Our customers tend machines spread over several halls, and people now carry the trays and load the parts by hand. We need a mobile manipulator: a six-axis collaborative arm with a two-finger gripper on a driverless chassis, which also carries the trays.

1. Volume is 200 a year. Build cost is to stay under €35,000, bought units included.
2. It lifts an 8 kg workpiece at full stretch. The wrist centre reaches at least 1,150 mm from the arm's base axis. Every joint turns at 100°/s or more.
3. It grips parts 15 to 55 mm wide. Customers also fit their own tools, so the tool interface is ISO 9409-1-50-4-M6.
4. It carries 1,000 N of trays on a top no higher than 720 mm.
5. The body with its controls fits within 1,150 x 750 mm. Unladen mass is at most 280 kg, for the goods lifts.
6. It drives at 1.2 m/s on smooth floors and takes 5° ramps fully loaded, either end first. It parks within 10 mm of a marked station.
7. It stands safely with the trays loaded and the arm stretched any way.
8. It runs 6 hours on one charge at an average 350 W.
9. People work beside it. Detection follows ISO 3691-4, including the 200 mm lying test body. The arm holds its place when power fails, and no cable hangs outside it.
10. The control equipment can be reached without taking the arm off.
11. We are a robot builder with machining and sheet-metal shops. No tool for a single part may cost more than €10,000, and two fitters assemble each machine.

The designer's answer:

**What the brief asks of the arm and the wheels**

The worst arm case is level, with the fingers pointing outward. The finger pads are then 612 + 565 + 108.5 + 48 + 199.5 = 1,533 mm from the shoulder, so 8 kg alone asks 8 x 9.81 x 1.533 = 120 N m. With the arm's own weight I estimate 267 N m at the shoulder, 127 at the elbow and 36 at the first wrist. Tipping the wrist so that its 125 mm offset also reaches outward adds about 3 N m to each.

The worst drive case is a 5° ramp with trays and workpiece: (238 + 102 + 8) x 9.81 x sin 5° = 298 N.

**Keeping the drive wheels on the floor**

The front castors touch at x = -379, the drive wheels at 0 and the rear castors at 331. With the front castors 379 mm up a 5° ramp, they stand 33 mm high.

| Layout | At the foot of the ramp | Verdict |
|---|---|---|
| Six wheels on a rigid frame | Drive wheels hang 33 x 331/710 = 15 mm clear | No drive |
| Sprung drive wheels | They follow, but their load doesn't grow with the trays, and the body sways under the arm | Rejected |
| Drive wheel and rear castor on a rocker | Rocker swings 33/539 = 3.5° | Chosen, stops at ±4° |

The rocker pivot is at x = 160, which gives the drive wheels (331 - 160)/331 = 52% of what the pivots bear. At 200 they would get 40%. At 120 they would get 64%, but the pivots are also the body's rear supports. Moving them 40 mm forward costs about 327 x 9.81 x 0.04 = 128 N m of stability, and I estimate only about 78 N m in hand with the arm stretched rearward over full trays. The rocker locks that I ask for below would allow 120, but at 160 the machine stands even with them open.

Empty, I estimate 87 kg on the drive wheels. At a friction of 0.4 that grips with 341 N, against a pull of 203 N. Two drives rated 24 N m on 180 mm wheels push with 2 x 24/0.09 = 533 N. At 900°/s they run at 1.41 m/s.

**Where the arm stands**

The foot is at x = -312, y = -140, near the panel end. This leaves 683 mm of deck behind it for trays. The links step sideways, so with the arm along the deck the tool runs 191 mm to one side of the foot, 51 mm from the centre line.

A 20 mm aluminium plate carries the foot on two cross rails. When the arm points over one of the four M8 foot screws, the shoulder's peak of 380 N m pulls the opposite one with 380/0.17 = 2.2 kN.

**Six hollow joints in three sizes**

Planetary gears are cheaper, but 3 arcminutes of play is 1.3 mm at 1,533 mm. Strain wave gears avoid that and leave the axis free for cables.

One joint size would save drawings. However, size 32 gear, motor, bearing and brake weigh 2.67 kg against 0.60 kg for size 17. Three such wrists add 6.2 x 9.81 x 1.177 = 72 N m at the shoulder, which has 10 to spare.

| Joints | Needed, N m | Motor x ratio x 0.75 | Rated / peak | Brake x ratio | Speed |
|---|---|---|---|---|---|
| Base, shoulder | 270 at the shoulder | 2.4 x 160 = 288 | 280 / 380 | 400 | 120°/s |
| Elbow | 130 | 1.25 x 160 = 150 | 140 / 200 | 192 | 180°/s |
| Three wrists | 39 at the first | 0.48 x 120 = 43 | 43 / 62 | 60 | 180°/s |

Each joint is a cartridge that slides into its casting. A crossed roller bearing takes tilt and weight. The torque sensor is a thin tube between gear and bearing, so it sees torque alone. In size 32 it is 56 outside with a 2.1 wall: 280/(2π x 0.02695² x 0.0021) = 29 MPa.

Links are held by radial screws, with their heads deep in wells so that the shanks are sheared and hardly bent. At peak torque each of the twelve M4 carries 380/(12 x 0.066) = 480 N. A tilting moment of the same size, as at the base, puts up to twice that on one screw.

**Cables inside the arm**

The lined bores are 21, 13 and 9 mm. Power, bus and sensor leads lie in loose turns in front of each output flange that turns twice round. At the elbow only the sensor lead does; the forearm's length takes up the twist of the other two.

**Gripper**

There is no air on board, so a gear motor turns a right- and left-hand ball screw. The screw gets 0.25 x 26/46 = 0.141 N m, ideally 444 N of thrust. I rate it at 280 N for both jaws. At a pad friction of 0.5 the pads hold 140 N, against 78 N for 8 kg. That is only 1.8 times the weight, before the arm accelerates or oil gets on the pads, and a dropped part could hurt someone. Fingers for heavy parts must therefore hold them by shape, at the price of a pair for each kind of part.

Each jaw has its own rail and two carriages 60 mm apart. The pads open to 62 mm and close to 12.

**Pieces, materials and processes**

The €10,000 tool limit rules out die-casting dies, and the cost aim rules out milling long hollow links from solid. Sand castings need only patterns and cores.

| Pieces | Material | Process | What it asks of the shape |
|---|---|---|---|
| Foot, housings, arm links | A356 | Sand cast, machined, painted | 4 to 5 mm barrel walls, heavier bolt rings |
| Joint housings, covers, clamp rings | 6061-T6 | Turned, drilled | Round sections |
| Output flanges, sensors, hubs | 7075-T6 | Turned, drilled | Round sections; the flanges' rims are tapped in a jig |
| Motor shafts, brake hubs | 42CrMo4 | Turned, ground | Stepped seats |
| Joint caps | ABS | Injection moulded | 1° draft, one pull |
| Chassis and cabinet frame | S235 | Laser-cut, sawn, welded | Holes finished after welding |
| Skirts, shells, doors | DC01 | Laser-cut, bent | 1.5 and 2 mm sheet |
| Hatches, end panels | ABS | Routed from sheet | Flat; lets the radio through |
| Rockers | 6061-T6 | Milled plate | One shape for both sides |
| Jaws / fingers | 7075-T6 / 6061-T6 | Milled | Open steps and outlines |

Strain wave gears, motors, brakes, bearings, wheel drives, castors, scanners, battery and controllers are bought.

**Deck and power**

The 3 mm deck spans 430 mm between bearers 610 mm long. A spread 1,000 N bends it with 1,000 x 430/8 = 53,750 N mm, which is 59 MPa.

The battery holds 48 x 55 = 2,640 Wh. With 50 Ah it would fall short of 6 h once it had aged below 88% of its capacity. It slides out at the rear end.

**Assembly and service**

1. Weld and coat the chassis, cabinet frame and hood.
2. Fit castors, rockers, drives, electronics and battery, then close the top plate.
3. Fit out the cabinet and lower the hood over it. Screw the cabinet to its four posts through the open doors.
4. Build each cartridge with both gear splines in plain view, and only then enter the motor with its wave generator. Brake and encoder rings follow.
5. Join the links from the foot outward, plug the leads, close the caps, and fit the gripper.

Brake and encoder rings come off from the cap side. Two doors open the cabinet with the arm in place.

**Check against the brief**

| Need | Verdict |
|---|---|
| 1. Cost | Not costed. Sand castings, three joint sizes and pieces shared between sides serve it. Quotes for the bought units and our own shop hours have still to be added up against the €35,000 |
| 2. 8 kg | To be tested: 270 of 280, 130 of 140 and 39 of 43 N m, but on estimated weights |
| 2. Reach, speed | Met: 612 + 565 + 125 = 1,302 mm; 120°/s at the slowest joint |
| 3. Grip, interface | Width and interface met: 12 to 62 mm; ISO 9409-1-50-4-M6. Missed for heavy parts: their fingers have to be shaped to each customer's parts, and the model has only the plain pair |
| 4. Trays | Met for a spread load: 59 MPa in the deck, where S235 yields at 235; top at 645 mm |
| 5. Size | Met as drawn: 1,017 x 643 mm over stop buttons and locks. With the 92 mm scanners out at the corners it becomes (948 + 92) x (636 + 92) = 1,040 x 728 mm. That leaves their guards 11 mm a side, and these must be designed to fit |
| 5. Mass | 238 kg estimated; to be tested on a scale |
| 6. Speed | Met: 1.41 m/s |
| 6. Ramp | Drive force 533 of 298 N; grip to be tested |
| 6. Parking | To be tested; a camera reads floor codes between the wheels |
| 7. Standing | Missed: about 78 N m in hand to the rear, so 78/(1.533 - 0.472) = 74 N on the stretched hand tips it. A lock must hold each rocker while the arm works; the rear castors then become the supports, which adds 327 x 9.81 x 0.171 = 549 N m. Still to be worked out is a lock that bears well over half of that, 274 N m, because the arm over a rear corner loads one castor more than the other. It must do so at any angle of its rocker, and stay shut when power fails |
| 8. Running time | Met with a new battery: 2,640/350 = 7.5 h. Not shown once it has aged to 80% of its capacity: 0.8 x 2,640/350 = 6.03 h leaves next to nothing for the charge that its BMS keeps back. At what capacity it must be replaced has to be worked out |
| 9. Detection | Missed: the scanners' windows start 216 mm above the floor, over the 200 mm test body, and there is no bumper. The scanners must sit lower, with their beams well under 200 mm, and further out, centred on two opposite corners of the body's outline. Further in, the battery and the drive wheels, up to 180 mm high, would block their view. Still to be worked out are the skirts' shape at these corners, the brackets, guards against knocks, and the leads' way past the castors. The model below has neither the moved scanners nor the rocker locks yet, and both must be in it before release |
| 9. Power failure, cables | Met: brakes hold 400, 192 and 60 N m against 270, 130 and 39; leads run inside |
| 9. People beside the arm | Not shown: the forces with which arm, gripper and workpiece can strike or pinch have to be worked out, and measured to ISO/TS 15066. How safely the joints keep to the limits that follow must be proven too, as each has only one torque sensor |
| 10. Access | Met in the cabinet, through two door openings of 586 x 335 mm. To be tested for the wheel drivers and the chassis controller, which lie below it under the top plate |
| 11. Tools, labour | Not costed. No die-casting dies; joints and hood are built as units. The castings' patterns and core boxes, the moulds for caps and seam bands and the top cover's forming tool need quotes, and the two fitters' hours and lifts a trial build |

Three more weak spots remain. The shoulder has less than 4% in hand at full stretch; if the arm weighs more than I estimate, its links must be lightened or the shoulder's gear and motor enlarged. With full trays the machine may travel only with the arm drawn in, so the safety controller holds the wheels until a two-channel output of the arm controller reports the arm folded. How safe that signal is has still to be proven, as one read head serves both encoder rings of a joint. The 75 mm castors are not sized for a square 10 mm sill. We must ask the customers what sills and gaps their goods lifts have, and fit larger castors if these need them.

design.py (build123d, millimetres) builds the pieces and their assembly, and ends with product, the parts list, where each made piece names the folder of its shop programs. Its other words: bodies: what moves as one, the first standing still; joins: how the copies of a body hold; joints: a tree, each at 0 in the pose drawn; stops: copies that meet at the end of a range; couples: gears, screws, belts and cables; rolls: how it runs on the floor; cables: drawn only; order: each copy with the way it comes from, and how far; show: about six seconds of the product at work; along: threaded on before the wire is fixed; carries: the load of its use; yearly: how many are made in a year; spec: the ratings, loads, sizes and flows of such a product; drives: what moves each axis; tools: tool points with their payload. Part 1 of 5:

FILE: design.py
"""Mobile manipulator: driverless chassis, control cabinet, six-axis cobot arm and two-finger gripper."""

import math
from collections import defaultdict
from dataclasses import dataclass
from functools import cache

from build123d import *


YEARLY = 200

# ---------------------------------------------------------------- Standard sizes
PITCH = {3: 0.5, 4: 0.7, 5: 0.8, 6: 1, 8: 1.25, 10: 1.5, 12: 1.75}  # ISO 261, coarse
TAP_DRILL = {3: 2.5, 4: 3.3, 5: 4.2, 6: 5, 8: 6.8, 10: 8.5, 12: 10.2}
CLEAR = {3: 3.4, 4: 4.5, 5: 5.5, 6: 6.6, 8: 9, 10: 11}  # ISO 273, medium
HEAD = {3: 5.5, 4: 7, 5: 8.5, 6: 10, 8: 13, 10: 16}  # ISO 4762
KEY = {3: 2.5, 4: 3, 5: 4, 6: 5, 8: 6, 10: 8}
SUNK, SUNK_BELOW = 2.24, 0.2  # ISO 10642 head, in thread diameters; how far it lies under a round face
WELL, WELL_EDGE = {3: 7, 4: 9.2}, 0.8  # drill over an ISO 10642 head that lies deep, and the least metal beside it
RADIAL_SEAT = {3: 2.4, 4: 3.2}  # from a socket's bore to the top of its screws: the heads lie so deep that the shanks are sheared and not bent
SLIP, TIGHT, BOND = 0.04, 0.02, 0.05  # play of a pilot, interference of a press fit, gap for adhesive
CAST_SLIP = 0.1  # play in milled bores, such as those of the castings
EDGE = 0.5  # lead-in chamfer
BREAK = 0.3  # on the cut edges of large sheets that a hand meets
CLOCKING = 4  # degrees by which two of a link's radial screws stand off the even pitch

UP = (Align.CENTER, Align.CENTER, Align.MIN)
DOWN = (Align.CENTER, Align.CENTER, Align.MAX)
FLIP, HALF_TURN = Rot(180, 0, 0), Rot(0, 0, 180)


# ---------------------------------------------------------------- Features that many pieces share
def half_section(points):
    """Half of a round piece's section, from (diameter, z) corners; a third number chamfers that corner."""
    corners, spots = [], [Vector(p[0] / 2, 0, p[1]) for p in points]
    for k, (point, spot) in enumerate(zip(points, spots)):
        if len(point) == 2:
            corners.append(spot)
        else:
            corners += [spot + (other - spot).normalized() * point[2] for other in (spots[k - 1], spots[(k + 1) % len(spots)])]
    return Face(Wire.make_polygon([c for k, c in enumerate(corners) if (c - corners[k - 1]).length > 1e-6]))


def ring_section(inner, outer, z0, z1, edge=0.0):
    return half_section([(*corner, edge) if edge and corner[0] else corner for corner in ((inner, z0), (outer, z0), (outer, z1), (inner, z1))])


def cut_edges(sheet, thickness):
    """Where the two faces of a sheet meet its cut."""
    faces = sheet.faces().group_by(lambda face: int(2 * face.area < thickness * sum(edge.length for edge in face.edges())))
    skin, cut = (set(group.edges()) for group in faces)
    return sheet.edges().filter_by(lambda edge: edge in skin and edge in cut)


def bolt_circle(diameter, count, z, start=0.0, facing=1):
    """Places round a circle; their z points out of the face that they stand on."""
    return [Rot(0, 0, start + k * 360 / count) * Pos(diameter / 2, 0, z) * (Location() if facing > 0 else FLIP) for k in range(count)]


def round_about(diameter, count, z):
    """Places round a cylinder's skin, facing outward. The two next to x stand wider apart, so that the pattern fits in one way only."""
    shifts = [CLOCKING, *[0] * (count - 2), -CLOCKING]
    return [Rot(0, 0, (k + 0.5) * 360 / count + shift) * Pos(diameter / 2, 0, z) * Rot(0, 90, 0) for k, shift in enumerate(shifts)]


def on_face(points, z, facing=1):
    return [Pos(x, y, z) * (Location() if facing > 0 else FLIP) for x, y in points]


def corners_of(x, y):
    return [(-x, -y), (x, -y), (x, y), (-x, y)]


def sunk_by(places, depth):
    return [place * Pos(0, 0, -depth) for place in places]


def drill(places, diameter, depth):
    with Locations(*places):
        Cylinder(diameter / 2, depth, align=DOWN, mode=Mode.SUBTRACT)


def tap(places, thread, depth):
    """Blind thread, drilled two and a half pitches deeper."""
    drill(places, thread, depth)
    drill(places, TAP_DRILL[thread], depth + 2.5 * PITCH[thread])


def counterbore(places, thread, depth, through):
    drill(places, CLEAR[thread], through)
    drill(places, HEAD[thread] + 1, depth)


def countersink(places, thread, through):
    head, hole = SUNK * thread, CLEAR[thread]
    with BuildPart(mode=Mode.PRIVATE) as cutter:
        revolve(half_section([(0, 2 * SUNK_BELOW), (head + 4 * SUNK_BELOW, 2 * SUNK_BELOW), (hole, (hole - head) / 2), (hole, -through), (0, -through)]), Axis.Z)
    with Locations(*places):
        add(cutter.part, mode=Mode.SUBTRACT)


def socket_holes(places, thread, wall):
    """Radial holes through a socket's wall, each countersunk at the foot of a well; the places are those of the screws' heads."""
    head, hole, well, seat = SUNK * thread, CLEAR[thread], WELL[thread], RADIAL_SEAT[thread]
    outside, inside = wall - seat + 1, -seat - 1
    with BuildPart(mode=Mode.PRIVATE) as cutter:
        revolve(half_section([(0, outside), (well, outside), (well, (well - head) / 2), (hole, (hole - head) / 2), (hole, inside), (0, inside)]), Axis.Z)
    with Locations(*places):
        add(cutter.part, mode=Mode.SUBTRACT)


def lead_in(places, diameter, size=EDGE):
    """Chamfer at the mouth of a bore."""
    with Locations(*places):
        Cone(diameter / 2 - size, diameter / 2 + size, 2 * size, align=DOWN, mode=Mode.SUBTRACT)


def frame(origin, z, x):
    return Plane(origin=origin, x_dir=x, z_dir=z).location


# ---------------------------------------------------------------- Arm: sizes
FOOT_AT = (-312, -140)
SHOULDER_HEIGHT, UPPER_ARM, FOREARM, TOOL_DROP = 176.5, 612, 565, 108.5
BASE_TURN, UPPER_ARM_LEAN, FOREARM_DIP = 2, 19.5, 10.7
SEAM = 1  # gap between two links
BAND_T, BRIGHT_BAND_W, BRIGHT_BAND_T = 1, 24, 0.8
FOOT_D, FOOT_RIM, FOOT_FLARE, FOOT_BORE = 206, 21, 57, 140
FOOT_SUNK, FOOT_GAP = 3, 3  # the foot stands on the arm plate, in a hole of the deck; foam fills the gap round it
FOOT_CIRCLE, FOOT_SEAT, FOOT_NOTCH = 170, 23, 16
FOOT_DOWEL, FOOT_DOWEL_DEPTH, FOOT_DOWEL_SEAT = 8, 10, 11  # its holes in the foot and in the arm plate are blind
SHOULDER_STUB, WRIST_STUB = 103, 54  # from the barrel's axis to the stub's end
UPPER_TUBE, UPPER_FLARE, UPPER_SPIGOT_BORE = 110, 62, 118
ELBOW_DROP, ELBOW_REACH, ELBOW_END, ELBOW_PIVOT = 69, 100, 104, 70
FOREARM_ROOT, FOREARM_TIP, FOREARM_FLARE, FOREARM_STUB_Z = 88, 76, 45, 74
FOREARM_SOCKET, FOREARM_SPIGOT_BORE, FOREARM_SCREWS = 90, 76, 8
CAP_WALL, CAP_BEAD, CAP_DRAFT, CAP_BOSS = 2.4, 0.6, 1, 9.6
CAP_FIELD, CAP_FIELD_DEPTH = 0.52, 0.5  # the round field in a cap's top: its share of the barrel's diameter, and its depth
GASKET_T, GASKET_FITTED = 2, 1.3  # the foam under a cap's rim, free and squeezed
BOARD_T, CABLE_PLATE_T = 1.6, 1.5
STANDOFFS = {3: (5.5, 8), 4: (7, 6)}  # by thread: across flats, and length of the stud
SHAFT_BEARING_W, TUBE_BEARING_W, COVER_RIM = 7, 4, 2.5
SEAL_W, SEAL_WEB, LIP_GRIP = 4, 1, 0.4  # a lip seal, the web that holds it off the bearing
SHIM_T, END_PLAY = 0.45, 0.05  # the motor shaft lies between two shoulders; the shim is picked to leave this play
TUBE_BOND, DOWEL_SEAT = 0.03, 6  # gap for adhesive at the cable tube's seats; depth of a joint dowel's blind hole
ENCODER_T, ENCODER_GAP, ENCODER_ROOM, READ_GAP, STANDOFF_H = 2, 0.7, 6, 0.4, 8  # both rings lie between brake and board
RACE_PROUD = 0.15  # the output bearing's rings stand over their seats, so that the screws clamp them
LINER_T, LINER_RIM = 0.5, 1.2  # wall of the cable tube's liner, and height of its rounded rim
BAND_GRIP, BAND_PRESS = 0.8, 0.25  # how much smaller than its groove a seam band is, and how far its lip is pressed back by the housing
SENSOR_PILOT, SENSOR_SPIGOT, HOLD_SINK = 1.5, 2, 5.5  # the torque sensor reaches so far into the output flange and into the bearing; seat of its two holding screws
GAUGE_FOIL, AMPLIFIER = (4, 3.5, 0.4), (6, 10, 2.5)
MOTOR_SEAT, MOTOR_SCREWS = 14.5, (3, 10, 4, 9.8)  # behind the circular spline: the motor housing's shoulder, and its radial screws (thread, length, count, place)
RING_PITCH, RING_COLLAR, TUBE_NUT = 0.5, 2.2, (3.5, 2.4)  # the encoder rings' threads; the motor ring's collar; the nut's outside over its thread, and its height
READ_HEAD, HEAD_LIFT = (6, 12, 5), 0.6  # radial depth, width and height; its gap over the brake
HEAD_BRACKET_W, HEAD_BRACKET_LIP, HEAD_BRACKET_Y, HEAD_BRACKET_SINK = 17, 2.2, 4, 3.2  # width, locating lip, and place and depth of its screws' seats
TOOL_D, TOOL_SPIGOT, TOOL_SPIGOT_H, TOOL_RECESS, TOOL_CIRCLE, TOOL_PIN = 85, 63, 6.5, 31.5, 50, 6  # ISO 9409-1-50-4-M6
TOOL_FLOOR, TOOL_RECESS_H, TOOL_BORE, TOOL_PIN_DEPTH = 14, 6, 16, 7  # the pin lies captive between two blind holes
TOOL_PLUG, PLUG_NOSE, SOCKET_BACK = (15, 45), (12, 7), 4  # M12 push-pull connector, IEC 61076-2-010: diameter and length of body and nose


@dataclass(frozen=True)
class JointSize:
    """One size of joint. z = 0 is the housing's face at the seam, +z runs toward the cap and +x toward the stub.
    A screw set is (thread, length, count, circle)."""

    number: int  # of the strain wave set
    ratio: int
    rated: float  # N m at the output
    peak: float
    speed: float  # degrees a second
    barrel: float
    wall: float
    stub_z: float
    cap: tuple  # seam height on the axis, seam slope, top height, top slope, edge radius
    band: float
    socket: float
    disc: float  # thickness of the output flange
    boss: float  # the torque sensor's flange, on which the output seal runs
    neck: tuple  # the torque sensor's measuring tube: outside, wall, and the height at which it ends
    radial_screws: tuple
    seat: float  # bore of the housing that takes the cartridge's flange
    cartridge: float
    clamp: float  # thickness of the clamp ring
    clamp_screws: tuple
    disc_screws: tuple
    cup_screws: tuple
    spline_screws: tuple
    dowel: tuple  # one clocks the cartridge in its casting, one the output flange on the torque sensor
    output_seal: float  # its outside
    output_bearing: tuple  # bore, outside, width, static kN, grams
    spline: tuple  # outside, width, pitch diameter, cup length, boss, boss bore, grams
    tube: tuple  # its turned seats, bore, outside as drawn
    hub_bore: float  # of the brake hub, nominal: the outside of the cable tube's bearing
    shaft_bearing: tuple  # bore, outside, seal outside, grams
    shaft_end: float  # seat of the wave generator
    shaft_fit: float  # its interference, and the brake hub's: twice the tolerances of a ground seat and an H6 bore
    v_ring: tuple  # outside, fitted width
    motor: tuple  # outside, stack, length, stator bore, rotor bore, bare rim, N m, grams
    can: float  # outside of the motor housing
    lead_slot: float  # width of the way for the motor's leads
    brake: tuple  # outside, height, N m, grams
    encoder: float  # outside of its rings
    standoff_circle: float
    board: str

    @property
    def bearing_back(self):
        return self.clamp + self.output_bearing[2]

    @property
    def flange_back(self):
        return round(self.clamp_screws[1] - 0.8 * self.clamp_screws[0] + 0.2)

    @property
    def cup_z(self):
        return self.bearing_back + (4 if self.number > 17 else 3)

    @property
    def spline_z(self):
        return self.cup_z + self.spline[3]

    @property
    def motor_face(self):
        return self.spline_z + self.spline[1]

    @property
    def front_bearing(self):
        return self.motor_face + 3 + SEAL_W + SEAL_WEB

    @property
    def end_winding(self):
        return (self.motor[2] - self.motor[1]) / 2

    @property
    def stack_z(self):
        return self.front_bearing + SHAFT_BEARING_W + 1 + self.end_winding

    @property
    def winding_back(self):
        return self.stack_z + self.motor[1] + self.end_winding

    @property
    def rear_bearing(self):
        return self.stack_z + self.motor[1] + 3

    @property
    def brake_z(self):
        return self.rear_bearing + SHAFT_BEARING_W + SHIM_T + END_PLAY + 2

    @property
    def brake_top(self):
        return self.brake_z + self.brake[1]

    @property
    def encoder_z(self):
        return self.brake_top + ENCODER_GAP

    @property
    def tube_bearing_z(self):
        return self.encoder_z + ENCODER_T - TUBE_BEARING_W

    @property
    def shaft_back(self):
        return self.tube_bearing_z - EDGE

    @property
    def nut_z(self):
        return self.encoder_z + 2 * ENCODER_T + ENCODER_GAP

    @property
    def hub_seat(self):
        """The brake hub's bore as ground: the shaft's rear end is pressed into it, and the tube's bearing bonded."""
        return self.hub_bore + TUBE_BOND

    @property
    def board_z(self):
        return self.brake_top + ENCODER_ROOM

    @property
    def plate_z(self):
        return self.board_z + BOARD_T + STANDOFF_H

    @property
    def tube_end(self):
        return self.board_z + BOARD_T + 1

    @property
    def rollers(self):
        """Circle of the output bearing's rollers."""
        return sum(self.output_bearing[:2]) / 2 - 0.5

    @property
    def hub_face(self):
        return self.clamp + SENSOR_SPIGOT + RACE_PROUD

    @property
    def neck_bore(self):
        return self.neck[0] - 2 * self.neck[1]

    @property
    def gauge_z(self):
        return (self.clamp + SENSOR_SPIGOT + self.neck[2]) / 2

    @property
    def flange_face(self):
        return -SEAM - self.disc

    @property
    def link_bore(self):
        """Of the driven link, behind its socket."""
        return self.socket - 7

    @property
    def cup_floor(self):
        return self.cup_z + round(0.084 * self.spline[2], 1)

    @property
    def spline_flange(self):
        """Front of the flange into which the circular spline is screwed."""
        return self.motor_face - self.spline_screws[1]

    @property
    def lined(self):
        """Bore of the cable tube's liner."""
        return self.tube[1] - 2 * LINER_T

    @property
    def throat(self):
        return self.cartridge + 1

    @property
    def ring_back(self):
        return self.flange_back + 3 * self.clamp_screws[0] + 3

    @property
    def groove(self):
        return self.barrel - 2 * BAND_T

    @property
    def screw_line(self):
        """From a socket's end to its radial screws."""
        return max(self.disc / 2, WELL[self.radial_screws[0]] / 2 + WELL_EDGE)


# The gears are high-torque sets: they bear 281, 140 and 51 N m on average and 484, 229 and 70 at each start and stop, which is more than their brakes give
SIZE_32 = JointSize(
    32, 160, 280, 380, 120, barrel=150, wall=5, stub_z=89, cap=(149, 15, 173, 15, 12), band=11.5, socket=132, disc=11, boss=94, neck=(56, 2.1, 16),
    radial_screws=(4, 12, 12), seat=140, cartridge=120, clamp=7, clamp_screws=(4, 30, 12, 131), disc_screws=(6, 25, 8, 68),
    cup_screws=(8, 20, 8, 42), spline_screws=(5, 25, 12, 100), dowel=(4, 12), output_seal=108, output_bearing=(80, 120, 16, 42.1, 700),
    spline=(110, 14, 81.3, 24, 56, 28, 890), tube=(25, 22, 26), hub_bore=32, shaft_bearing=(40, 52, 47, 33), shaft_end=36, shaft_fit=0.055, v_ring=(33, 6),
    motor=(85, 23, 34, 63, 51, 2.2, 2.4, 652), can=102, lead_slot=10, brake=(86, 14, 2.5, 430), encoder=44, standoff_circle=94, board="large")
SIZE_25 = JointSize(
    25, 160, 140, 200, 180, barrel=120, wall=4.5, stub_z=62, cap=(126, 10, 151, 10, 10), band=11.5, socket=104, disc=11, boss=72, neck=(45, 1.6, 15.5),
    radial_screws=(4, 12, 8), seat=111, cartridge=92, clamp=7, clamp_screws=(4, 30, 8, 102), disc_screws=(4, 25, 12, 53),
    cup_screws=(6, 16, 10, 34), spline_screws=(4, 20, 12, 75), dowel=(4, 12), output_seal=84, output_bearing=(60, 90, 13, 24.3, 300),
    spline=(85, 10, 63.5, 22, 45, 21, 420), tube=(17, 14, 18), hub_bore=23, shaft_bearing=(30, 42, 37, 26), shaft_end=28, shaft_fit=0.045, v_ring=(24, 4.5),
    motor=(70, 18, 28, 51, 40, 2, 1.25, 383), can=87, lead_slot=10, brake=(71, 14, 1.2, 300), encoder=44, standoff_circle=79, board="large")
SIZE_17 = JointSize(
    17, 120, 43, 62, 180, barrel=85, wall=4, stub_z=70, cap=(96, 24, 129, 0, 7), band=9, socket=73, disc=8, boss=49, neck=(29, 1.2, 12.5),
    radial_screws=(3, 10, 8), seat=78, cartridge=66, clamp=5.5, clamp_screws=(3, 20, 6, 72), disc_screws=(3, 20, 8, 35),
    cup_screws=(4, 12, 8, 22), spline_screws=(3, 12, 8, 54), dowel=(3, 10), output_seal=60, output_bearing=(40, 65, 10, 10.6, 160),
    spline=(60, 6.5, 43.2, 21.5, 30, 14, 150), tube=(12, 10, 13), hub_bore=18, shaft_bearing=(20, 32, 26, 18), shaft_end=18, shaft_fit=0.04, v_ring=(18, 4.5),
    motor=(50, 16, 24, 35, 26, 1.6, 0.48, 180), can=65, lead_slot=5, brake=(50, 11, 0.5, 110), encoder=26, standoff_circle=58, board="small")
SIZES = (SIZE_32, SIZE_25, SIZE_17)
# Outside, flat for the cables, centre hole, and the joints that share it
BOARDS = {"large": (104, 44, 31, (SIZE_32, SIZE_25)), "small": (72, 29, 17, (SIZE_17,))}
HEAT_PADS = {"large": (29.5, 11, 42), "small": (18.5, 7, 30)}  # under the transistors: distance from the axis, width and length
# Middles of the keyed plugs, which all stand on the board's side toward the cap
PLUGS = {"large": {"tube power": (0, 44.5), "wrist power": (20.5, 38), "stub power": (0, -44.5), "tube bus": (-27, 16), "stub bus": (-20, 16), "sensor": (-24, -20),
                   "brake": (-22, -41), "encoder": (-43.5, 15)},
         "small": {"tube power": (0, 29.8), "stub power": (23.6, -9.4), "tube bus": (-6, -17.3), "stub bus": (1, -17.3), "sensor": (-16.5, 8),
                   "brake": (0, -31.8), "encoder": (-10.5, -27.5)}}
MOTOR_PLUGS = {"large": [(38.5, -12.6), (38.5, 2.9), (38.5, 18.4)], "small": [(23.6, 6.8)]}
# Diameters of the leads, of ETFE cores for 150 C. Power: 8 x 0.5 mm2 for 20 A, and 4 x 0.5 mm2 for 10 A. Motor: 2 mm2 a phase, and 3 x 0.5 mm2.
# The bus is three twisted pairs: CAN, the tool camera's Ethernet, and 24 V with ground for the brake release. In the arm all cores lie loose, without jacket or screen
LEADS = {"large": {"power": 4.5, "bus": 2, "sensor": 1.4, "motor": 2.6, "brake": 1.6, "encoder": 1.4, "gauges": 1},
         "small": {"power": 3.2, "bus": 2, "sensor": 1.4, "motor": 2.6, "brake": 1.4, "encoder": 1.4, "gauges": 1}}


# ---------------------------------------------------------------- Arm: castings, caps and bands
def along_stub(z, x=0):
    """A place on a housing's stub axis; its z runs out along the stub."""
    return frame((x, 0, z), (1, 0, 0), (0, 0, 1))


def slanted(height, slope):
    """A plane across the barrel that rises toward the stub."""
    return Plane(Pos(0, 0, height) * Rot(0, -slope, 0))


def socket_screws(j, end=0.0):
    """Radial screws of a socket whose end face lies at z = end and looks along +z."""
    return round_about(j.socket + 2 * RADIAL_SEAT[j.radial_screws[0]], j.radial_screws[2], end - j.screw_line)


def cut_socket(j, at):
    """Bore, band groove and radial holes for the output flange or spigot of size j; at is the middle of the end face."""
    revolve(at * half_section([(0, 0), (j.socket + 2 * EDGE, 0), (j.socket, -EDGE), (j.socket, -j.disc), (0, -j.disc)]), Axis(at), mode=Mode.SUBTRACT)
    revolve(at * ring_section(j.groove, j.barrel + 4, -j.band, 0), Axis(at), mode=Mode.SUBTRACT)
    socket_holes([at * place for place in socket_screws(j)], j.radial_screws[0], (j.groove - j.socket) / 2)


def flared(tube, run, flare, wide, end, slim=None):
    """Half section along z of a tube that swells over the last 'flare' of its run to the diameter wide, and keeps it to the end."""
    with BuildSketch(Plane.XZ) as sketch:
        with BuildLine():
            side = Line(((slim or tube) / 2, 0), (tube / 2, run - flare))
            Spline(side @ 1, (wide / 2, run), tangents=(side % 1, (0.5, 1)))
            Polyline((wide / 2, run), (wide / 2, end), (0, end), (0, 0), side @ 0)
        make_face()
    return sketch.sketch.face()


def housing_skin(j, stub, at, blend):
    """Barrel and stub, blended, before any face is cut; stub is a half section along the z of at."""
    with BuildPart() as skin:
        Cylinder(j.barrel / 2, j.cap[2] + 30, align=UP)
        revolve(at * stub, Axis(at))
        fillet([e for e in skin.edges() if e.geom_type == GeomType.BSPLINE and e.center().X < j.barrel / 2 + 1], blend)
    return skin.part


def barrel_room(j, stock=0.0, past=0.0):
    """Half section of the barrel's hollow; with stock, as it is cast."""
    inside = j.barrel - 2 * j.wall
    return half_section([(0, -past), (j.seat - 2 * stock, -past), (j.seat - 2 * stock, j.flange_back - stock), (j.throat - 2 * stock, j.flange_back - stock),
                         (j.throat - 2 * stock, j.ring_back - stock), (inside, j.ring_back + (inside - j.throat) / 2), (inside, j.cap[2] + 30 + past), (0, j.cap[2] + 30 + past)])


def stub_room(j, section, at):
    """The stub's hollow, which stops short of the barrel's bolt ring."""
    with BuildPart() as room:
        revolve(at * section, Axis(at))
        Cylinder(j.barrel / 2, j.ring_back + 4, align=UP, mode=Mode.SUBTRACT)
    return room.part


def clamp_places(j, z):
    return bolt_circle(j.clamp_screws[3], j.clamp_screws[2], z, 180 / j.clamp_screws[2], -1)


def seat_dowel(j, z):
    return bolt_circle(j.clamp_screws[3], 1, z, 180, -1)


def finish_barrel(j):
    """Cap face, and the cartridge's seat with its threads and dowel hole."""
    with Locations(slanted(*j.cap[:2]).location):
        Box(2 * j.barrel, 2 * j.barrel, j.barrel, align=UP, mode=Mode.SUBTRACT)
    revolve(barrel_room(j), Axis.Z, mode=Mode.SUBTRACT)
    lead_in([FLIP], j.seat)
    tap(clamp_places(j, j.flange_back), j.clamp_screws[0], 2.4 * j.clamp_screws[0])
    drill(seat_dowel(j, j.flange_back), j.dowel[0] - TIGHT, DOWEL_SEAT)


def tee_sections(j, end, past=0.0):
    """Outside and hollow of the short stub that takes the next joint."""
    root, neck = j.barrel * 0.92, j.link_bore
    outside = half_section([(0, 0), (root, 0), (j.barrel, end - j.disc), (j.barrel, end), (0, end)])
    wide = root - 2 * j.wall
    hollow = half_section([(0, 0), (wide, 0), (wide + 4, end - j.disc - 3 - j.wall), (neck, end - j.disc - 3), (neck, end + past), (0, end + past)])
    return outside, hollow


def tee_skin(j, end):
    return housing_skin(j, tee_sections(j, end)[0], along_stub(j.stub_z), 10 if j is SIZE_32 else 3)


def tee_housing(j, end):
    with BuildPart() as housing:
        add(tee_skin(j, end))
        add(stub_room(j, tee_sections(j, end)[1], along_stub(j.stub_z)), mode=Mode.SUBTRACT)
        finish_barrel(j)
        cut_socket(j, along_stub(j.stub_z, end))
    return housing.part


def make_shoulder_housing():
    return tee_housing(SIZE_32, SHOULDER_STUB)


def make_wrist_housing():
    return tee_housing(SIZE_17, WRIST_STUB)


@dataclass(frozen=True)
class Link:
    """A tube cast onto a joint's barrel, with a flared root and a spigot."""

    joint: JointSize
    axis_z: float
    length: float  # from the barrel's axis to the shoulder at the root
    tip: float
    root: float
    flare: float
    wide: float
    spigot: float
    bore: float
    screws: int
    blend: float

    @property
    def groove(self):
        return BRIGHT_BAND_W - SIZE_32.band

    @property
    def end(self):
        return self.length + SIZE_32.disc - EDGE


UPPER_LINK = Link(SIZE_25, SIZE_25.stub_z, UPPER_ARM - SHOULDER_STUB, UPPER_TUBE - 2, UPPER_TUBE, UPPER_FLARE, SIZE_32.barrel, SIZE_32.socket, UPPER_SPIGOT_BORE, SIZE_32.radial_screws[2], 5)
FORE_LINK = Link(SIZE_17, FOREARM_STUB_Z, FOREARM - ELBOW_REACH, FOREARM_TIP, FOREARM_ROOT, FOREARM_FLARE, ELBOW_END, FOREARM_SOCKET, FOREARM_SPIGOT_BORE, FOREARM_SCREWS, 4)


def link_skin(link):
    return housing_skin(link.joint, flared(link.root, link.length - link.groove, link.flare, link.wide, link.length, link.tip), along_stub(link.axis_z), link.blend)


def link_hollow(link, past=0.0):
    walls, run = 2 * link.joint.wall, link.length - link.groove
    return half_section([(0, 0), (link.tip - walls, 0), (link.root - walls, run - link.flare), (link.root - walls + 2, run - link.flare * 0.55),
                         (link.bore + 4, run - 6), (link.bore + 4, run), (link.bore, run + 6), (link.bore, link.end + past), (0, link.end + past)])


def link_screws(link, diameter):
    return [along_stub(link.axis_z) * place for place in round_about(diameter, link.screws, link.length + SIZE_32.screw_line)]


def cast_link(link):
    at, spigot = along_stub(link.axis_z), link.spigot - CAST_SLIP
    with BuildPart() as part:
        add(link_skin(link))
        revolve(at * half_section([(0, link.length), (spigot, link.length), (spigot, link.end, EDGE), (0, link.end)]), Axis(at))
        revolve(at * ring_section(link.wide - 2 * BAND_T, link.wide + 4, link.length - link.groove, link.length), Axis(at), mode=Mode.SUBTRACT)
        add(stub_room(link.joint, link_hollow(link), at), mode=Mode.SUBTRACT)
        finish_barrel(link.joint)
        drill(link_screws(link, spigot), 4, (spigot - link.bore) / 2 + 1)
    return part.part


def make_upper_arm():
    return cast_link(UPPER_LINK)


def make_forearm():
    return cast_link(FORE_LINK)


ELBOW_START = SEAM + SIZE_25.band  # where the bend leaves the socket
ELBOW_MOUTH = frame((ELBOW_REACH, 0, -ELBOW_DROP), (1, 0, 0), (0, 0, 1))
OUTPUT_END = Pos(0, 0, -SEAM)  # end face of the link that a joint drives


def elbow_bend(first, last, inset=0.0):
    """A pipe bend through circles that fan about its inner corner, with a short cone to the mouth."""
    rings, steps, rise = [], 6, ELBOW_DROP - ELBOW_START
    bent = ELBOW_END + 4 - 2 * inset
    for k in range(steps + 1):
        turn = math.pi / 2 * k / steps
        share = math.sin(turn) ** 2
        out, radius = ELBOW_PIVOT + (rise - ELBOW_PIVOT) * share, (first + (bent - first) * share) / 2
        centre = (ELBOW_PIVOT - out * math.cos(turn), 0, -ELBOW_START - out * math.sin(turn))
        rings.append(Wire.make_circle(radius, Plane(centre, x_dir=(math.cos(turn), 0, math.sin(turn)), z_dir=(math.sin(turn), 0, -math.cos(turn)))))
    with BuildPart() as bend:
        add(Solid.make_loft(rings))
        revolve(ELBOW_MOUTH * half_section([(0, ELBOW_PIVOT - ELBOW_REACH), (bent, ELBOW_PIVOT - ELBOW_REACH), (last, -SIZE_32.band - inset), (0, -SIZE_32.band - inset)]), Axis(ELBOW_MOUTH))
    return bend.part


def elbow_skin(stock=0.0):
    with BuildPart() as skin:
        add(elbow_bend(SIZE_25.barrel, ELBOW_END))
        revolve(ring_section(0, SIZE_25.barrel, -ELBOW_START, stock - SEAM), Axis.Z)
        revolve(ELBOW_MOUTH * ring_section(0, ELBOW_END, -SIZE_32.band, stock), Axis(ELBOW_MOUTH))
    return skin.part


def elbow_room(past=0.0):
    neck, mouth, wall = SIZE_25.link_bore, FOREARM_SOCKET - 7, SIZE_25.wall
    with BuildPart() as room:
        add(elbow_bend(neck, mouth, wall))
        revolve(ring_section(0, neck, -ELBOW_START, past), Axis.Z)
        revolve(ELBOW_MOUTH * ring_section(0, mouth, -SIZE_32.band - wall, past), Axis(ELBOW_MOUTH))
    return room.part


MOUTH_WALL = (ELBOW_END - FOREARM_SOCKET) / 2 - BAND_T


def mouth_screws():
    return [ELBOW_MOUTH * HALF_TURN * place for place in round_about(FOREARM_SOCKET + 2 * RADIAL_SEAT[4], FOREARM_SCREWS, -SIZE_32.screw_line)]


def make_elbow():
    depth = SIZE_32.disc
    with BuildPart() as elbow:
        add(elbow_skin())
        add(elbow_room(), mode=Mode.SUBTRACT)
        cut_socket(SIZE_25, OUTPUT_END)
        revolve(ELBOW_MOUTH * half_section([(0, 0), (FOREARM_SOCKET + 2 * EDGE, 0), (FOREARM_SOCKET, -EDGE), (FOREARM_SOCKET, -depth), (0, -depth)]), Axis(ELBOW_MOUTH), mode=Mode.SUBTRACT)
        revolve(ELBOW_MOUTH * ring_section(ELBOW_END - 2 * BAND_T, ELBOW_END + 4, -SIZE_32.band, 0), Axis(ELBOW_MOUTH), mode=Mode.SUBTRACT)
        socket_holes(mouth_screws(), 4, MOUTH_WALL)
    return elbow.part


FOOT_H = FOOT_SUNK + SHOULDER_HEIGHT - SIZE_32.stub_z - SEAM


def foot_section(stock=0.0):
    j = SIZE_32
    with BuildSketch(Plane.XZ) as sketch:
        with BuildLine():
            Polyline((j.barrel / 2, FOOT_FLARE), (j.barrel / 2, FOOT_H + stock), (0, FOOT_H + stock), (0, -stock), (FOOT_D / 2, -stock), (FOOT_D / 2, FOOT_RIM - 3))
            TangentArc((FOOT_D / 2, FOOT_RIM - 3), (FOOT_D / 2 - 3, FOOT_RIM + 2), tangent=(0, 1))
            TangentArc((j.barrel / 2, FOOT_FLARE), (FOOT_D / 2 - 3, FOOT_RIM + 2), tangent=(0, -1))
        make_face()
    return sketch.sketch.face()


def foot_hollow(past=0.0):
    j, neck = SIZE_32, SIZE_32.link_bore
    return half_section([(0, -past), (FOOT_BORE, -past), (FOOT_BORE, FOOT_H - j.disc - 11), (neck, FOOT_H - j.disc - 3), (neck, FOOT_H + past), (0, FOOT_H + past)])


def make_foot():
    with BuildPart() as foot:
        revolve(foot_section(), Axis.Z)
        revolve(foot_hollow(), Axis.Z, mode=Mode.SUBTRACT)
        cut_socket(SIZE_32, Pos(0, 0, FOOT_H))
        drill(bolt_circle(FOOT_CIRCLE, 4, FOOT_FLARE, 45), FOOT_NOTCH, FOOT_FLARE - FOOT_SEAT)
        drill(bolt_circle(FOOT_CIRCLE, 4, FOOT_SEAT, 45), CLEAR[8], FOOT_SEAT)
        drill(bolt_circle(FOOT_CIRCLE, 2, 0, facing=-1), FOOT_DOWEL + SLIP, FOOT_DOWEL_DEPTH)  # dowel holes
    return foot.part


def make_foot_gasket():
    """Pressed into the gap between the foot and the deck"""
    return plain_ring(FOOT_D - 1, FOOT_D + 2 * FOOT_GAP + 1, 0, FOOT_SUNK)


def cap_body(j, inset=0.0):
    """The cap's outside, or with an inset its hollow, run on below the seam."""
    seam, seam_slope, top, top_slope, edge = j.cap
    low = seam - j.barrel / 2 * math.tan(math.radians(seam_slope)) - 6
    radius = j.barrel / 2 + CAP_BEAD + (seam - low) * math.tan(math.radians(CAP_DRAFT)) - inset
    with BuildPart() as body:
        with BuildSketch(Plane.XY.offset(low)):
            Circle(radius)
        extrude(amount=j.barrel, taper=CAP_DRAFT)
        split(bisect_by=slanted(top, top_slope).offset(-inset), keep=Keep.BOTTOM)
        fillet(body.faces().filter_by(GeomType.PLANE).sort_by(Axis.Z)[-1].edges(), edge - inset)
        if not inset:
            with Locations(slanted(top, top_slope).location):
                Cone(CAP_FIELD * j.barrel / 2 - 3 * CAP_FIELD_DEPTH, CAP_FIELD * j.barrel / 2, CAP_FIELD_DEPTH, align=DOWN, mode=Mode.SUBTRACT)
    return body.part


def standoff_places(j, z):
    return bolt_circle(j.standoff_circle, 4, z, 45)


def cap_seat(j):
    """Height of the cap screws' seats."""
    return j.plate_z + CABLE_PLATE_T + 2


def cap_pockets(j):
    """Drafted pockets for the cap's screw heads, with their holes."""
    with BuildPart() as pockets:
        with Locations(*standoff_places(j, cap_seat(j))):
            Cone(3.1, 3.7, 36, align=UP)
            Cylinder(CLEAR[3] / 2, 2, align=DOWN)
    return pockets.part


def cap_bosses(j):
    """They stand on the cable plate"""
    with BuildPart() as bosses:
        with Locations(*standoff_places(j, j.plate_z + CABLE_PLATE_T)):
            Cone(CAP_BOSS / 2, CAP_BOSS / 2 + 0.6, 36, align=UP)
        add(cap_body(j, CAP_WALL / 2), mode=Mode.INTERSECT)
    return bosses.part


def cap_rim(j):
    return slanted(*j.cap[:2]).offset(GASKET_FITTED)


def make_cap(j):
    with BuildPart() as cap:
        add(cap_body(j))
        add(cap_body(j, CAP_WALL), mode=Mode.SUBTRACT)
        split(bisect_by=cap_rim(j), keep=Keep.TOP)
        add(cap_bosses(j))
        add(cap_pockets(j), mode=Mode.SUBTRACT)
    return cap.part


def make_cap_gasket(j):
    """Sticks on the housing's slanted face; the cap's bosses set how far its rim presses in."""
    stretch = 1 / math.cos(math.radians(j.cap[1]))
    with BuildPart() as gasket:
        with BuildSketch():
            for radius, mode in ((j.barrel / 2, Mode.ADD), (j.barrel / 2 - j.wall, Mode.SUBTRACT)):
                Ellipse(radius * stretch, radius, mode=mode)
        extrude(amount=GASKET_T)
    return gasket.part


def band_sides(j):
    """Inside and outside of a seam band, from its foot to the tip of its lip."""
    inner, tip = j.groove - BAND_GRIP, SEAM + BAND_PRESS
    return [(inner, -j.band), (inner, 0), (j.barrel - 5, tip)], [(j.barrel, -j.band), (j.barrel, 0.2), (j.barrel - 3, tip)]


def make_seam_band(j):
    """Covers the link's screws; its greased lip runs on the housing's end face and shuts the seam."""
    inside, outside = band_sides(j)
    with BuildPart() as band:
        revolve(half_section(outside + inside[::-1]), Axis.Z)
    return band.part


BRIGHT_BAND_GAP = 0.6  # between the strip's ends
BRIGHT_BAND_SET = 15  # degrees by which it is rolled further than it sits, so that it grips its groove


def make_bright_band(link):
    """A rolled strip that springs into the groove over the link's screws."""
    inner = link.wide - 2 * BAND_T
    with BuildPart() as band:
        revolve(ring_section(inner, inner + 2 * BRIGHT_BAND_T, 0.1, BRIGHT_BAND_W - 0.1), Axis.Z, 360 - math.degrees(2 * BRIGHT_BAND_GAP / inner))
    return band.part


TOOL_FACE = SIZE_17.stub_z - TOOL_DROP


def make_tool_flange():
    j, floor, recess = SIZE_17, TOOL_FACE + TOOL_FLOOR, TOOL_FACE + TOOL_RECESS_H
    with BuildPart() as flange:
        revolve(half_section([(j.socket, -SEAM, EDGE), (j.groove, -SEAM, EDGE), (j.groove, -SEAM - j.band), (TOOL_D, -SEAM - j.band), (TOOL_D, TOOL_FACE + TOOL_SPIGOT_H, 2),
                              (TOOL_SPIGOT, TOOL_FACE + TOOL_SPIGOT_H), (TOOL_SPIGOT, TOOL_FACE, EDGE), (TOOL_RECESS, TOOL_FACE, EDGE), (TOOL_RECESS, recess),
                              (TOOL_BORE, recess, EDGE), (TOOL_BORE, floor, EDGE), (j.link_bore, floor), (j.link_bore, j.flange_face), (j.socket, j.flange_face)]), Axis.Z)
        socket_holes(socket_screws(j, -SEAM), j.radial_screws[0], (j.groove - j.socket) / 2)
        drill(bolt_circle(TOOL_CIRCLE, 4, floor, 45), 6, TOOL_FLOOR)
        drill(bolt_circle(TOOL_CIRCLE, 1, TOOL_FACE, facing=-1), TOOL_PIN, TOOL_PIN_DEPTH)
    return flange.part


def plug_nose(play=0.0):
    """With the bead of its latch and the groove that keys it."""
    d, length = PLUG_NOSE[0] + play, PLUG_NOSE[1] + play
    with BuildPart() as nose:
        revolve(half_section([(0, 0), (d, 0), (d, 3), (d + 0.7, 3), (d, 4.5), (d, length, EDGE), (0, length)]), Axis.Z)
        with Locations((d / 2, 0, 0)):
            Box(2, 2 - play, length, align=UP, mode=Mode.SUBTRACT)
    return nose.part


def make_tool_socket():
    """Bonded into the flange from behind, its collar against the pull of the plug; z = 0 is its face, in the floor of the recess"""
    body, floor = TOOL_BORE - 2 * BOND, TOOL_FLOOR - TOOL_RECESS_H
    with BuildPart() as socket:
        revolve(half_section([(0, 0), (body, 0, EDGE), (body, floor), (TOOL_BORE + 4, floor), (TOOL_BORE + 4, floor + SOCKET_BACK, 2), (0, floor + SOCKET_BACK)]), Axis.Z)
        add(plug_nose(0.1), mode=Mode.SUBTRACT)
    return socket.part


def make_tool_plug():
    """Its release sleeve stands out of the adapter's spigot"""
    with BuildPart() as plug:
        revolve(ring_section(0, TOOL_PLUG[0], -TOOL_PLUG[1], 0, EDGE), Axis.Z)
        add(plug_nose())
        drill([Pos(0, 0, PLUG_NOSE[1])], PLUG_NOSE[0] - 1.6, PLUG_NOSE[1])
    return plug.part


# ---------------------------------------------------------------- Joint cartridge: made pieces
def disc_places(j, z):
    return bolt_circle(j.disc_screws[3], j.disc_screws[2], z, 180 / j.disc_screws[2], -1)


def hold_places(j, z):
    """Two screws keep sensor, bearing and hub together until the output flange is on."""
    return bolt_circle(j.disc_screws[3], 2, z, 90, -1)


def flange_dowel(j, z):
    return bolt_circle(j.disc_screws[3], 1, z, 0, -1)


def cup_places(j, z):
    return bolt_circle(j.cup_screws[3], j.cup_screws[2], z, 180 / j.cup_screws[2])


def spline_places(j, z):
    return bolt_circle(j.spline_screws[3], j.spline_screws[2], z, 180 / j.spline_screws[2])


def motor_screws(j, diameter):
    return round_about(diameter, MOTOR_SCREWS[2], j.motor_face + MOTOR_SCREWS[3])


def brake_places(j, z):
    return bolt_circle(j.brake[0] - 9, 3, z, 60)


def head_bracket_screws(j, z):
    return on_face([(-math.sqrt((j.standoff_circle / 2) ** 2 - HEAD_BRACKET_Y ** 2), side * HEAD_BRACKET_Y) for side in (-1, 1)], z)


SENSOR_FACE = -SEAM - SENSOR_PILOT
MOTOR_THREAD, CAN_THREAD = 8.5, 8  # depths of the motor housing's radial and rear threads


def rim_thread(j):
    """Depth of the radial threads in the output flange."""
    thread, length, _ = j.radial_screws
    return length - RADIAL_SEAT[thread] + 1.5


def make_output_flange(j):
    """Shuts the joint's front. It is screwed through the torque sensor's flange to the hub, and its rim carries the next link."""
    face, outer, bore, pilot = j.flange_face, j.socket - CAST_SLIP, j.tube[1] + 10, j.boss + SLIP
    with BuildPart() as flange:
        revolve(half_section([(bore, face, 1), (outer, face, EDGE), (outer, -SEAM, EDGE), (pilot, -SEAM, 0.3), (pilot, SENSOR_FACE), (bore, SENSOR_FACE, EDGE)]), Axis.Z)
        counterbore(disc_places(j, face), j.disc_screws[0], j.disc_screws[0] + 0.5, j.disc)
        tap(round_about(outer, j.radial_screws[2], -SEAM - j.screw_line), j.radial_screws[0], rim_thread(j))
        drill(flange_dowel(j, face), j.dowel[0] + SLIP, j.disc)
    return flange.part


def make_torque_sensor(j):
    """A thin tube between the flexspline and the output bearing, so that it sees the torque alone, and none of the link's weight and tilt.
    Rated torque shears its wall with 29 MPa, which gives 1.1 mV/V. Its flange clamps the bearing's inner ring."""
    (neck, _, end), pilot, root, spigot, seat = j.neck, j.output_bearing[0] - SLIP, j.clamp + SENSOR_SPIGOT, j.spline[5] - SLIP, j.tube[0] + TUBE_BOND
    with BuildPart() as sensor:
        revolve(half_section([(j.neck_bore, SENSOR_FACE, EDGE), (j.boss, SENSOR_FACE, EDGE), (j.boss, j.clamp, EDGE), (pilot, j.clamp), (pilot, root, 0.3), (neck, root),
                              (neck, j.cup_z, 0.3), (spigot, j.cup_z), (spigot, j.cup_z + 3, 0.3), (seat, j.cup_z + 3, 0.3), (seat, end, 0.3), (j.neck_bore, end)]), Axis.Z)
        drill(cup_places(j, j.cup_z), j.cup_screws[0], j.cup_z - end)
        drill(disc_places(j, SENSOR_FACE), CLEAR[j.disc_screws[0]], root - SENSOR_FACE)
        counterbore(hold_places(j, SENSOR_FACE), 3, HOLD_SINK, root - SENSOR_FACE)
        drill(flange_dowel(j, SENSOR_FACE), j.dowel[0] - TIGHT, DOWEL_SEAT)
    return sensor.part


def make_output_hub(j):
    """A ring in the output bearing's bore, with a shoulder behind the bearing, clear of the torque sensor's tube."""
    bore, outer, shoulder, back = j.neck[0] + 1, j.output_bearing[0], j.rollers - 5, j.cup_z - 1
    with BuildPart() as hub:
        revolve(half_section([(bore, j.hub_face, 0.3), (outer, j.hub_face, 0.3), (outer, j.bearing_back), (shoulder, j.bearing_back), (shoulder, back, EDGE), (bore, back, 0.3)]), Axis.Z)
        drill(disc_places(j, j.hub_face), j.disc_screws[0], back - j.hub_face)
        drill(hold_places(j, j.hub_face), 3, back - j.hub_face)
    return hub.part


def tube_shoulders(j):
    return j.cup_z + 4, j.tube_bearing_z


def make_cable_tube(j):
    """One end is bonded in the torque sensor. On the other, which is threaded, a nut clamps the output's encoder ring and the tube's bearing, and lets them go again."""
    (seat, bore, drawn), (first, second), front = j.tube, tube_shoulders(j), j.neck[2]
    with BuildPart() as tube:
        revolve(half_section([(bore, front, 0.3), (seat, front, 0.3), (seat, first), (drawn, first), (drawn, second), (seat, second), (seat, j.tube_end, 0.3), (bore, j.tube_end, 0.3)]), Axis.Z)
    return tube.part


def make_clamp_ring(j):
    """Clamps the output bearing, and carries the seal in front of it."""
    thread, circle = j.clamp_screws[0], j.clamp_screws[3]
    inner, rebate, outer, seat = j.rollers + 4, circle - HEAD[thread] - 1.5, j.seat - 0.3, thread + 0.2
    with BuildPart() as ring:
        revolve(half_section([(j.output_seal, 0, EDGE), (rebate, 0, EDGE), (rebate, seat), (outer, seat, 0.3), (outer, j.clamp, 0.3), (inner, j.clamp, EDGE),
                              (inner, SEAL_W), (j.output_seal, SEAL_W)]), Axis.Z)
        drill(clamp_places(j, seat), CLEAR[thread], j.clamp)
    return ring.part


def make_bearing_housing(j):
    """Carries the output bearing at the front. One bore at the rear centres first the circular spline and then the motor, so that the wave generator goes in last."""
    front, back, outer = j.clamp + RACE_PROUD, j.motor_face + MOTOR_SEAT, j.seat - CAST_SLIP
    room, cup, pilot = j.spline_screws[3] + HEAD[j.spline_screws[0]] + 1, round(j.spline[2] + 2.5), j.spline[0] + SLIP
    with BuildPart() as housing:
        revolve(half_section([(j.output_bearing[1], front, EDGE), (outer, front, 0.3), (outer, j.flange_back, 0.8), (j.cartridge, j.flange_back), (j.cartridge, back, EDGE),
                              (pilot, back, EDGE), (pilot, j.spline_z), (cup, j.spline_z, EDGE), (cup, j.spline_flange, EDGE), (room, j.spline_flange),
                              (room, j.bearing_back), (j.output_bearing[1], j.bearing_back)]), Axis.Z)
        drill(clamp_places(j, front), CLEAR[j.clamp_screws[0]], j.flange_back - front)
        drill(seat_dowel(j, front), j.dowel[0] + SLIP, j.flange_back - front)
        drill(spline_places(j, j.spline_z), j.spline_screws[0], j.spline_z - j.spline_flange)
        countersink(motor_screws(j, j.cartridge - 2 * SUNK_BELOW), MOTOR_SCREWS[0], (j.cartridge - pilot) / 2 + 1)
    return housing.part


LEAD_DROP = 2  # from the winding's end to the middle of its leads


def lead_way(j, start):
    """The slot in which the motor's leads lie, within the cartridge's diameter; it begins start outside the stator and opens toward the stub."""
    with BuildSketch(Plane.XY.offset(j.winding_back - 2 * LEAD_DROP)) as slot:
        with Locations((j.motor[0] / 2 + start, 0)):
            SlotOverall(24, j.lead_slot, align=(Align.MIN, Align.CENTER))
    return slot.sketch


def can_slot(j):
    return lead_way(j, -8)


def cover_notch(j):
    return lead_way(j, 1)

def make_motor_housing(j):
    """Its spigot stands behind the heads of the circular spline's screws."""
    nose, heads, seat = j.motor_face + 2.5, j.motor_face + j.spline_screws[0] + 1, j.motor_face + MOTOR_SEAT
    back, wall, boss = j.brake_z - COVER_RIM, j.front_bearing + SHAFT_BEARING_W, j.spline_screws[3] - HEAD[j.spline_screws[0]] - 1.5
    spigot, stator, windings = j.spline[0], j.motor[0] + BOND, j.motor[0] - 2 * j.motor[5] + 2
    bearing, seal, web, collar = j.shaft_bearing[1] - TIGHT, j.shaft_bearing[2], j.front_bearing - SEAL_WEB, max(j.can, spigot + 5)
    step = [(collar, seat + 3, EDGE), (j.can, seat + 3)] if j.can < collar else []
    with BuildPart() as housing:
        revolve(half_section([(boss, nose, EDGE), (boss, heads), (spigot, heads, EDGE), (spigot, seat), (collar, seat, 0.3), *step, (j.can, back, EDGE), (stator, back, EDGE),
                              (stator, j.stack_z), (windings, j.stack_z), (windings, wall), (bearing, wall, EDGE), (bearing, j.front_bearing), (seal - 1.5, j.front_bearing),
                              (seal - 1.5, web), (seal, web), (seal, nose, EDGE)]), Axis.Z)
        tap(motor_screws(j, spigot), MOTOR_SCREWS[0], MOTOR_THREAD)
        tap(standoff_places(j, back) + head_bracket_screws(j, back), 3, CAN_THREAD)
        extrude(can_slot(j), j.motor[2], mode=Mode.SUBTRACT)
    return housing.part


def make_motor_shaft(j):
    front, wall, rotor_z, tail = j.spline_z + 1, j.front_bearing + SHAFT_BEARING_W, j.stack_z - 2, j.hub_seat + j.shaft_fit
    bore, end, journal, rotor = j.tube[2] + 1, j.shaft_end + j.shaft_fit, j.shaft_bearing[0], j.motor[4] - BOND
    with BuildPart() as shaft:
        revolve(half_section([(bore, front, 0.3), (end, front, EDGE), (end, j.motor_face + 2), (journal, j.motor_face + 2, EDGE), (journal, wall), (journal + 3, wall),
                              (journal + 3, wall + 1), (j.motor[4] + 3, wall + 1), (j.motor[4] + 3, rotor_z), (rotor, rotor_z), (rotor, j.rear_bearing - 1, EDGE),
                              (journal + 3, j.rear_bearing - 1), (journal + 3, j.rear_bearing), (journal, j.rear_bearing), (journal, j.brake_z + 1, EDGE),
                              (tail, j.brake_z + 1), (tail, j.shaft_back, 0.3), (bore, j.shaft_back, 1)]), Axis.Z)
    return shaft.part


HUB_WALL, HUB_FLATS, HUB_FLATS_L, RING_SEAT = 6, 3.5, 7, 3  # over the brake hub's bore: its outside and its flats; their length; the encoder ring's thread


def hub_flats(j, play=0.0):
    with BuildSketch() as outline:
        Circle((j.hub_bore + HUB_WALL + play) / 2)
        Rectangle(*[j.hub_bore + HUB_FLATS + play] * 2, mode=Mode.INTERSECT)
    return outline.sketch


def brake_hub_section(j):
    outer, seat, shoulder, top = j.hub_bore + HUB_WALL, j.hub_bore + RING_SEAT, j.encoder_z - RING_COLLAR, j.encoder_z + ENCODER_T
    return half_section([(j.hub_seat, j.brake_z + 1, 0.3), (outer, j.brake_z + 1, EDGE), (outer, shoulder, 0.3), (seat, shoulder), (seat, top, 0.3), (j.hub_seat, top, 0.3)])


def make_brake_hub(j):
    """Pressed on the motor shaft. The brake's disc slides on its four flats; the motor's encoder ring is screwed on its end, and the cable tube's bearing lies inside."""
    with BuildPart() as hub:
        revolve(brake_hub_section(j), Axis.Z)
        with BuildSketch(Plane.XY.offset(j.encoder_z)):
            Circle(j.hub_bore)
            Rectangle(*[j.hub_bore + HUB_FLATS] * 2, mode=Mode.SUBTRACT)
        extrude(amount=-HUB_FLATS_L, mode=Mode.SUBTRACT)
    return hub.part


def make_rear_cover(j):
    bearing, rim, lip, spigot = j.shaft_bearing[1], j.brake_z - COVER_RIM, j.brake_z - 2, j.winding_back + 1
    with BuildPart() as cover:
        revolve(half_section([(bearing, j.rear_bearing, EDGE), (bearing + 4.5, j.rear_bearing, 0.3), (bearing + 4.5, spigot), (j.motor[0], spigot, EDGE), (j.motor[0], rim),
                              (j.can, rim), (j.can, j.brake_z, EDGE), (bearing - 5, j.brake_z, 0.3), (bearing - 5, lip), (bearing, lip)]), Axis.Z)
        drill(standoff_places(j, j.brake_z) + head_bracket_screws(j, j.brake_z), CLEAR[3], COVER_RIM)
        drill(brake_places(j, j.brake_z), 3, j.brake_z - spigot)
        extrude(cover_notch(j), j.motor[2], mode=Mode.SUBTRACT)
    return cover.part


def head_back(j):
    """From the axis to the read head's back."""
    return j.encoder / 2 + READ_GAP + READ_HEAD[0]


def head_bracket_top(j):
    return j.brake_top + READ_HEAD[2]


def make_encoder_bracket(j):
    """Holds the read head, apart from board and cap. Its lip lies against the rear cover's rim, which is turned with the bearing's seat, and so sets the gap within 0.1."""
    rim, inner, arm, top = -j.can / 2, -j.brake[0] / 2 - EDGE, j.brake_top + HEAD_LIFT, head_bracket_top(j)
    outer, low = rim - HEAD_BRACKET_LIP, j.brake_z - HEAD_BRACKET_LIP
    with BuildPart() as bracket:
        with BuildSketch(Plane.XZ):
            Polygon((outer, low), (rim, low), (rim, j.brake_z), (inner, j.brake_z), (inner, arm), (-head_back(j), arm), (-head_back(j), top), (outer, top), align=None)
        extrude(amount=HEAD_BRACKET_W / 2, both=True)
        counterbore(head_bracket_screws(j, top), 3, HEAD_BRACKET_SINK, top - j.brake_z)
    return bracket.part


def make_cable_plate(j):
    """A ring over the board, open toward the stub, with slots for the ties that hold the leads."""
    circle = j.standoff_circle
    with BuildPart() as plate:
        with BuildSketch():
            SlotArc(Edge.make_circle(circle / 2, start_angle=45, end_angle=315), 9)
            with PolarLocations(circle / 2, 4, 45):
                Circle(CLEAR[3] / 2, mode=Mode.SUBTRACT)
            with PolarLocations(circle / 2, 3, 90, 270):
                SlotOverall(7, 2.4, rotation=90, mode=Mode.SUBTRACT)
        extrude(amount=CABLE_PLATE_T)
    return plate.part


def make_driver_board(kind):
    outer, flat, hole, users = BOARDS[kind]
    with BuildPart() as board:
        with BuildSketch():
            Circle(outer / 2)
            with Locations((flat, 0)):
                Rectangle(outer, outer, align=(Align.MIN, Align.CENTER), mode=Mode.SUBTRACT)
            Circle(hole / 2, mode=Mode.SUBTRACT)
            for j in users:
                with PolarLocations(j.standoff_circle / 2, 4, 45):
                    Circle(3.2 / 2, mode=Mode.SUBTRACT)
        extrude(amount=BOARD_T)
    return board.part


# ---------------------------------------------------------------- Joint cartridge: bought pieces
def plain_ring(inner, outer, z0, z1, edge=0.0):
    with BuildPart() as ring:
        revolve(ring_section(inner, outer, z0, z1, edge), Axis.Z)
    return ring.part


def make_output_bearing_outer(j):
    (bore, outer, width), track = j.output_bearing[:3], j.rollers + 0.5
    roller = 0.27 * width
    with BuildPart() as ring:
        revolve(half_section([(track, 0), (outer, 0, 0.6), (outer, width, 0.6), (track, width), (track, width / 2 + roller), (track + 2 * roller, width / 2), (track, width / 2 - roller)]), Axis.Z)
    return ring.part


def make_output_bearing_inner(j):
    """The row of crossed rollers is one ridge on this ring"""
    (bore, outer, width), track = j.output_bearing[:3], j.rollers - 0.5
    roller = 0.27 * width
    with BuildPart() as ring:
        revolve(half_section([(bore, 0, 0.6), (track, 0), (track, width / 2 - roller), (j.rollers, width / 2 - roller), (j.rollers + 2 * roller, width / 2),
                              (j.rollers, width / 2 + roller), (track, width / 2 + roller), (track, width), (bore, width, 0.6)]), Axis.Z)
    return ring.part


def make_circular_spline(j):
    """Its fine teeth are a smooth bore"""
    with BuildPart() as ring:
        revolve(ring_section(j.spline[2] + 0.2, j.spline[0], j.spline_z, j.motor_face, 0.6), Axis.Z)
        drill(spline_places(j, j.motor_face), CLEAR[j.spline_screws[0]], j.spline[1])
    return ring.part


def make_flexspline(j):
    teeth, boss, bore, z = j.spline[2] - 0.4, j.spline[4], j.spline[5], j.cup_z
    t = round(0.012 * j.spline[2], 1)
    with BuildPart() as cup:
        revolve(half_section([(bore, z), (boss, z), (boss, z + t / 2), (teeth - t, z + t / 2, 3.5 * t), (teeth - t, j.spline_z - t), (teeth, j.spline_z), (teeth, j.motor_face),
                              (teeth - 3 * t, j.motor_face), (teeth - 3 * t, z + 1.5 * t, 3 * t), (boss, z + 1.5 * t), (boss, j.cup_floor), (bore, j.cup_floor)]), Axis.Z)
        drill(cup_places(j, j.cup_floor), CLEAR[j.cup_screws[0]], j.cup_floor - z)
    return cup.part


def make_wave_generator(j):
    """The cam with its thin ball bearing; its ellipse of a few tenths is round"""
    pitch, top = j.spline[2], j.motor_face - 0.3
    outer, balls, gap, middle = round(0.947 * pitch, 1), round(0.82 * pitch, 1), round(0.056 * pitch, 1), j.spline_z + j.spline[1] / 2
    with BuildPart() as cam:
        revolve(half_section([(j.shaft_end, j.spline_z + 1), (outer, j.spline_z + 1, 0.3), (outer, top), (balls + gap, top), (balls + gap, middle), (balls - gap, middle),
                              (balls - gap, top), (j.shaft_end + 6, top), (j.shaft_end + 6, j.motor_face + 2), (j.shaft_end, j.motor_face + 2)]), Axis.Z)
    return cam.part


def stator_slots(j):
    depth = (j.motor[0] - j.motor[3]) / 2 - j.motor[5] - 3
    with BuildSketch(Plane.XY.offset(j.stack_z)) as slots:
        with PolarLocations(j.motor[3] / 2 + 1.8 + depth / 2, 18):
            Rectangle(depth, j.motor[3] / 10)
    return slots.sketch


def make_stator(j):
    with BuildPart() as stack:
        revolve(ring_section(j.motor[3], j.motor[0], j.stack_z, j.stack_z + j.motor[1]), Axis.Z)
        extrude(stator_slots(j), j.motor[1], mode=Mode.SUBTRACT)
    return stack.part


def make_windings(j):
    outer, inner, back = j.motor[0] - 2 * j.motor[5], j.motor[3] + 2.6, j.stack_z + j.motor[1]
    with BuildPart() as coils:
        for near, far in ((j.stack_z, j.stack_z - j.end_winding), (back, j.winding_back)):
            revolve(half_section([(inner, near), (outer, near), (outer, far, 1.2), (inner, far, 1.2)]), Axis.Z)
        extrude(stator_slots(j), j.motor[1])
    return coils.part


def make_rotor(j):
    outer = j.motor[3] / 2 - 0.6
    with BuildPart() as rotor:
        with BuildSketch(Plane.XY.offset(j.stack_z - 2)):
            Circle(outer)
            Circle(j.motor[4] / 2, mode=Mode.SUBTRACT)
            with PolarLocations(outer, 20):  # gaps between the magnets
                Rectangle(4, 0.5, mode=Mode.SUBTRACT)
        extrude(amount=j.motor[1] + 4)
    return rotor.part


def make_ball_bearing_outer(bore, outer, width):
    track, middle, ball = (bore + outer) / 2 + 0.2, width / 2, (outer - bore) / 8
    with BuildPart() as ring:
        revolve(half_section([(track, 0), (outer, 0, 0.2 * ball), (outer, width, 0.2 * ball), (track, width), (track, middle + ball), (track + 2 * ball, middle), (track, middle - ball)]), Axis.Z)
    return ring.part


def make_ball_bearing_inner(bore, outer, width):
    """The row of balls is one ridge on this ring"""
    track, middle, ball, land, seal = (bore + outer) / 2, width / 2, (outer - bore) / 8, bore + 0.3 * (outer - bore), width - 0.5
    with BuildPart() as ring:
        revolve(half_section([(bore, 0, 0.2 * ball), (land, 0), (land, 0.5), (track, 0.5), (track, middle - ball), (track + 2 * ball, middle), (track, middle + ball), (track, seal),
                              (land, seal), (land, width), (bore, width, 0.2 * ball)]), Axis.Z)
    return ring.part


def shaft_bearing(j):
    return *j.shaft_bearing[:2], SHAFT_BEARING_W


def tube_bearing(j):
    return j.tube[0], j.hub_bore, TUBE_BEARING_W


def lip_seal(shaft, outer):
    """Its open side, at z = 0, faces the grease."""
    lip = shaft - LIP_GRIP
    with BuildPart() as seal:
        revolve(half_section([(outer - 2, 0), (outer, 0, 0.3), (outer, SEAL_W), (shaft + 2, SEAL_W), (lip, 1.6), (lip, 1), (shaft + 1.4, 1), (shaft + 3, SEAL_W - 1), (outer - 2, SEAL_W - 1)]), Axis.Z)
    return seal.part


def make_shaft_seal(j):
    return lip_seal(j.shaft_bearing[0], j.shaft_bearing[2])


def make_output_seal(j):
    return lip_seal(j.boss, j.output_seal)
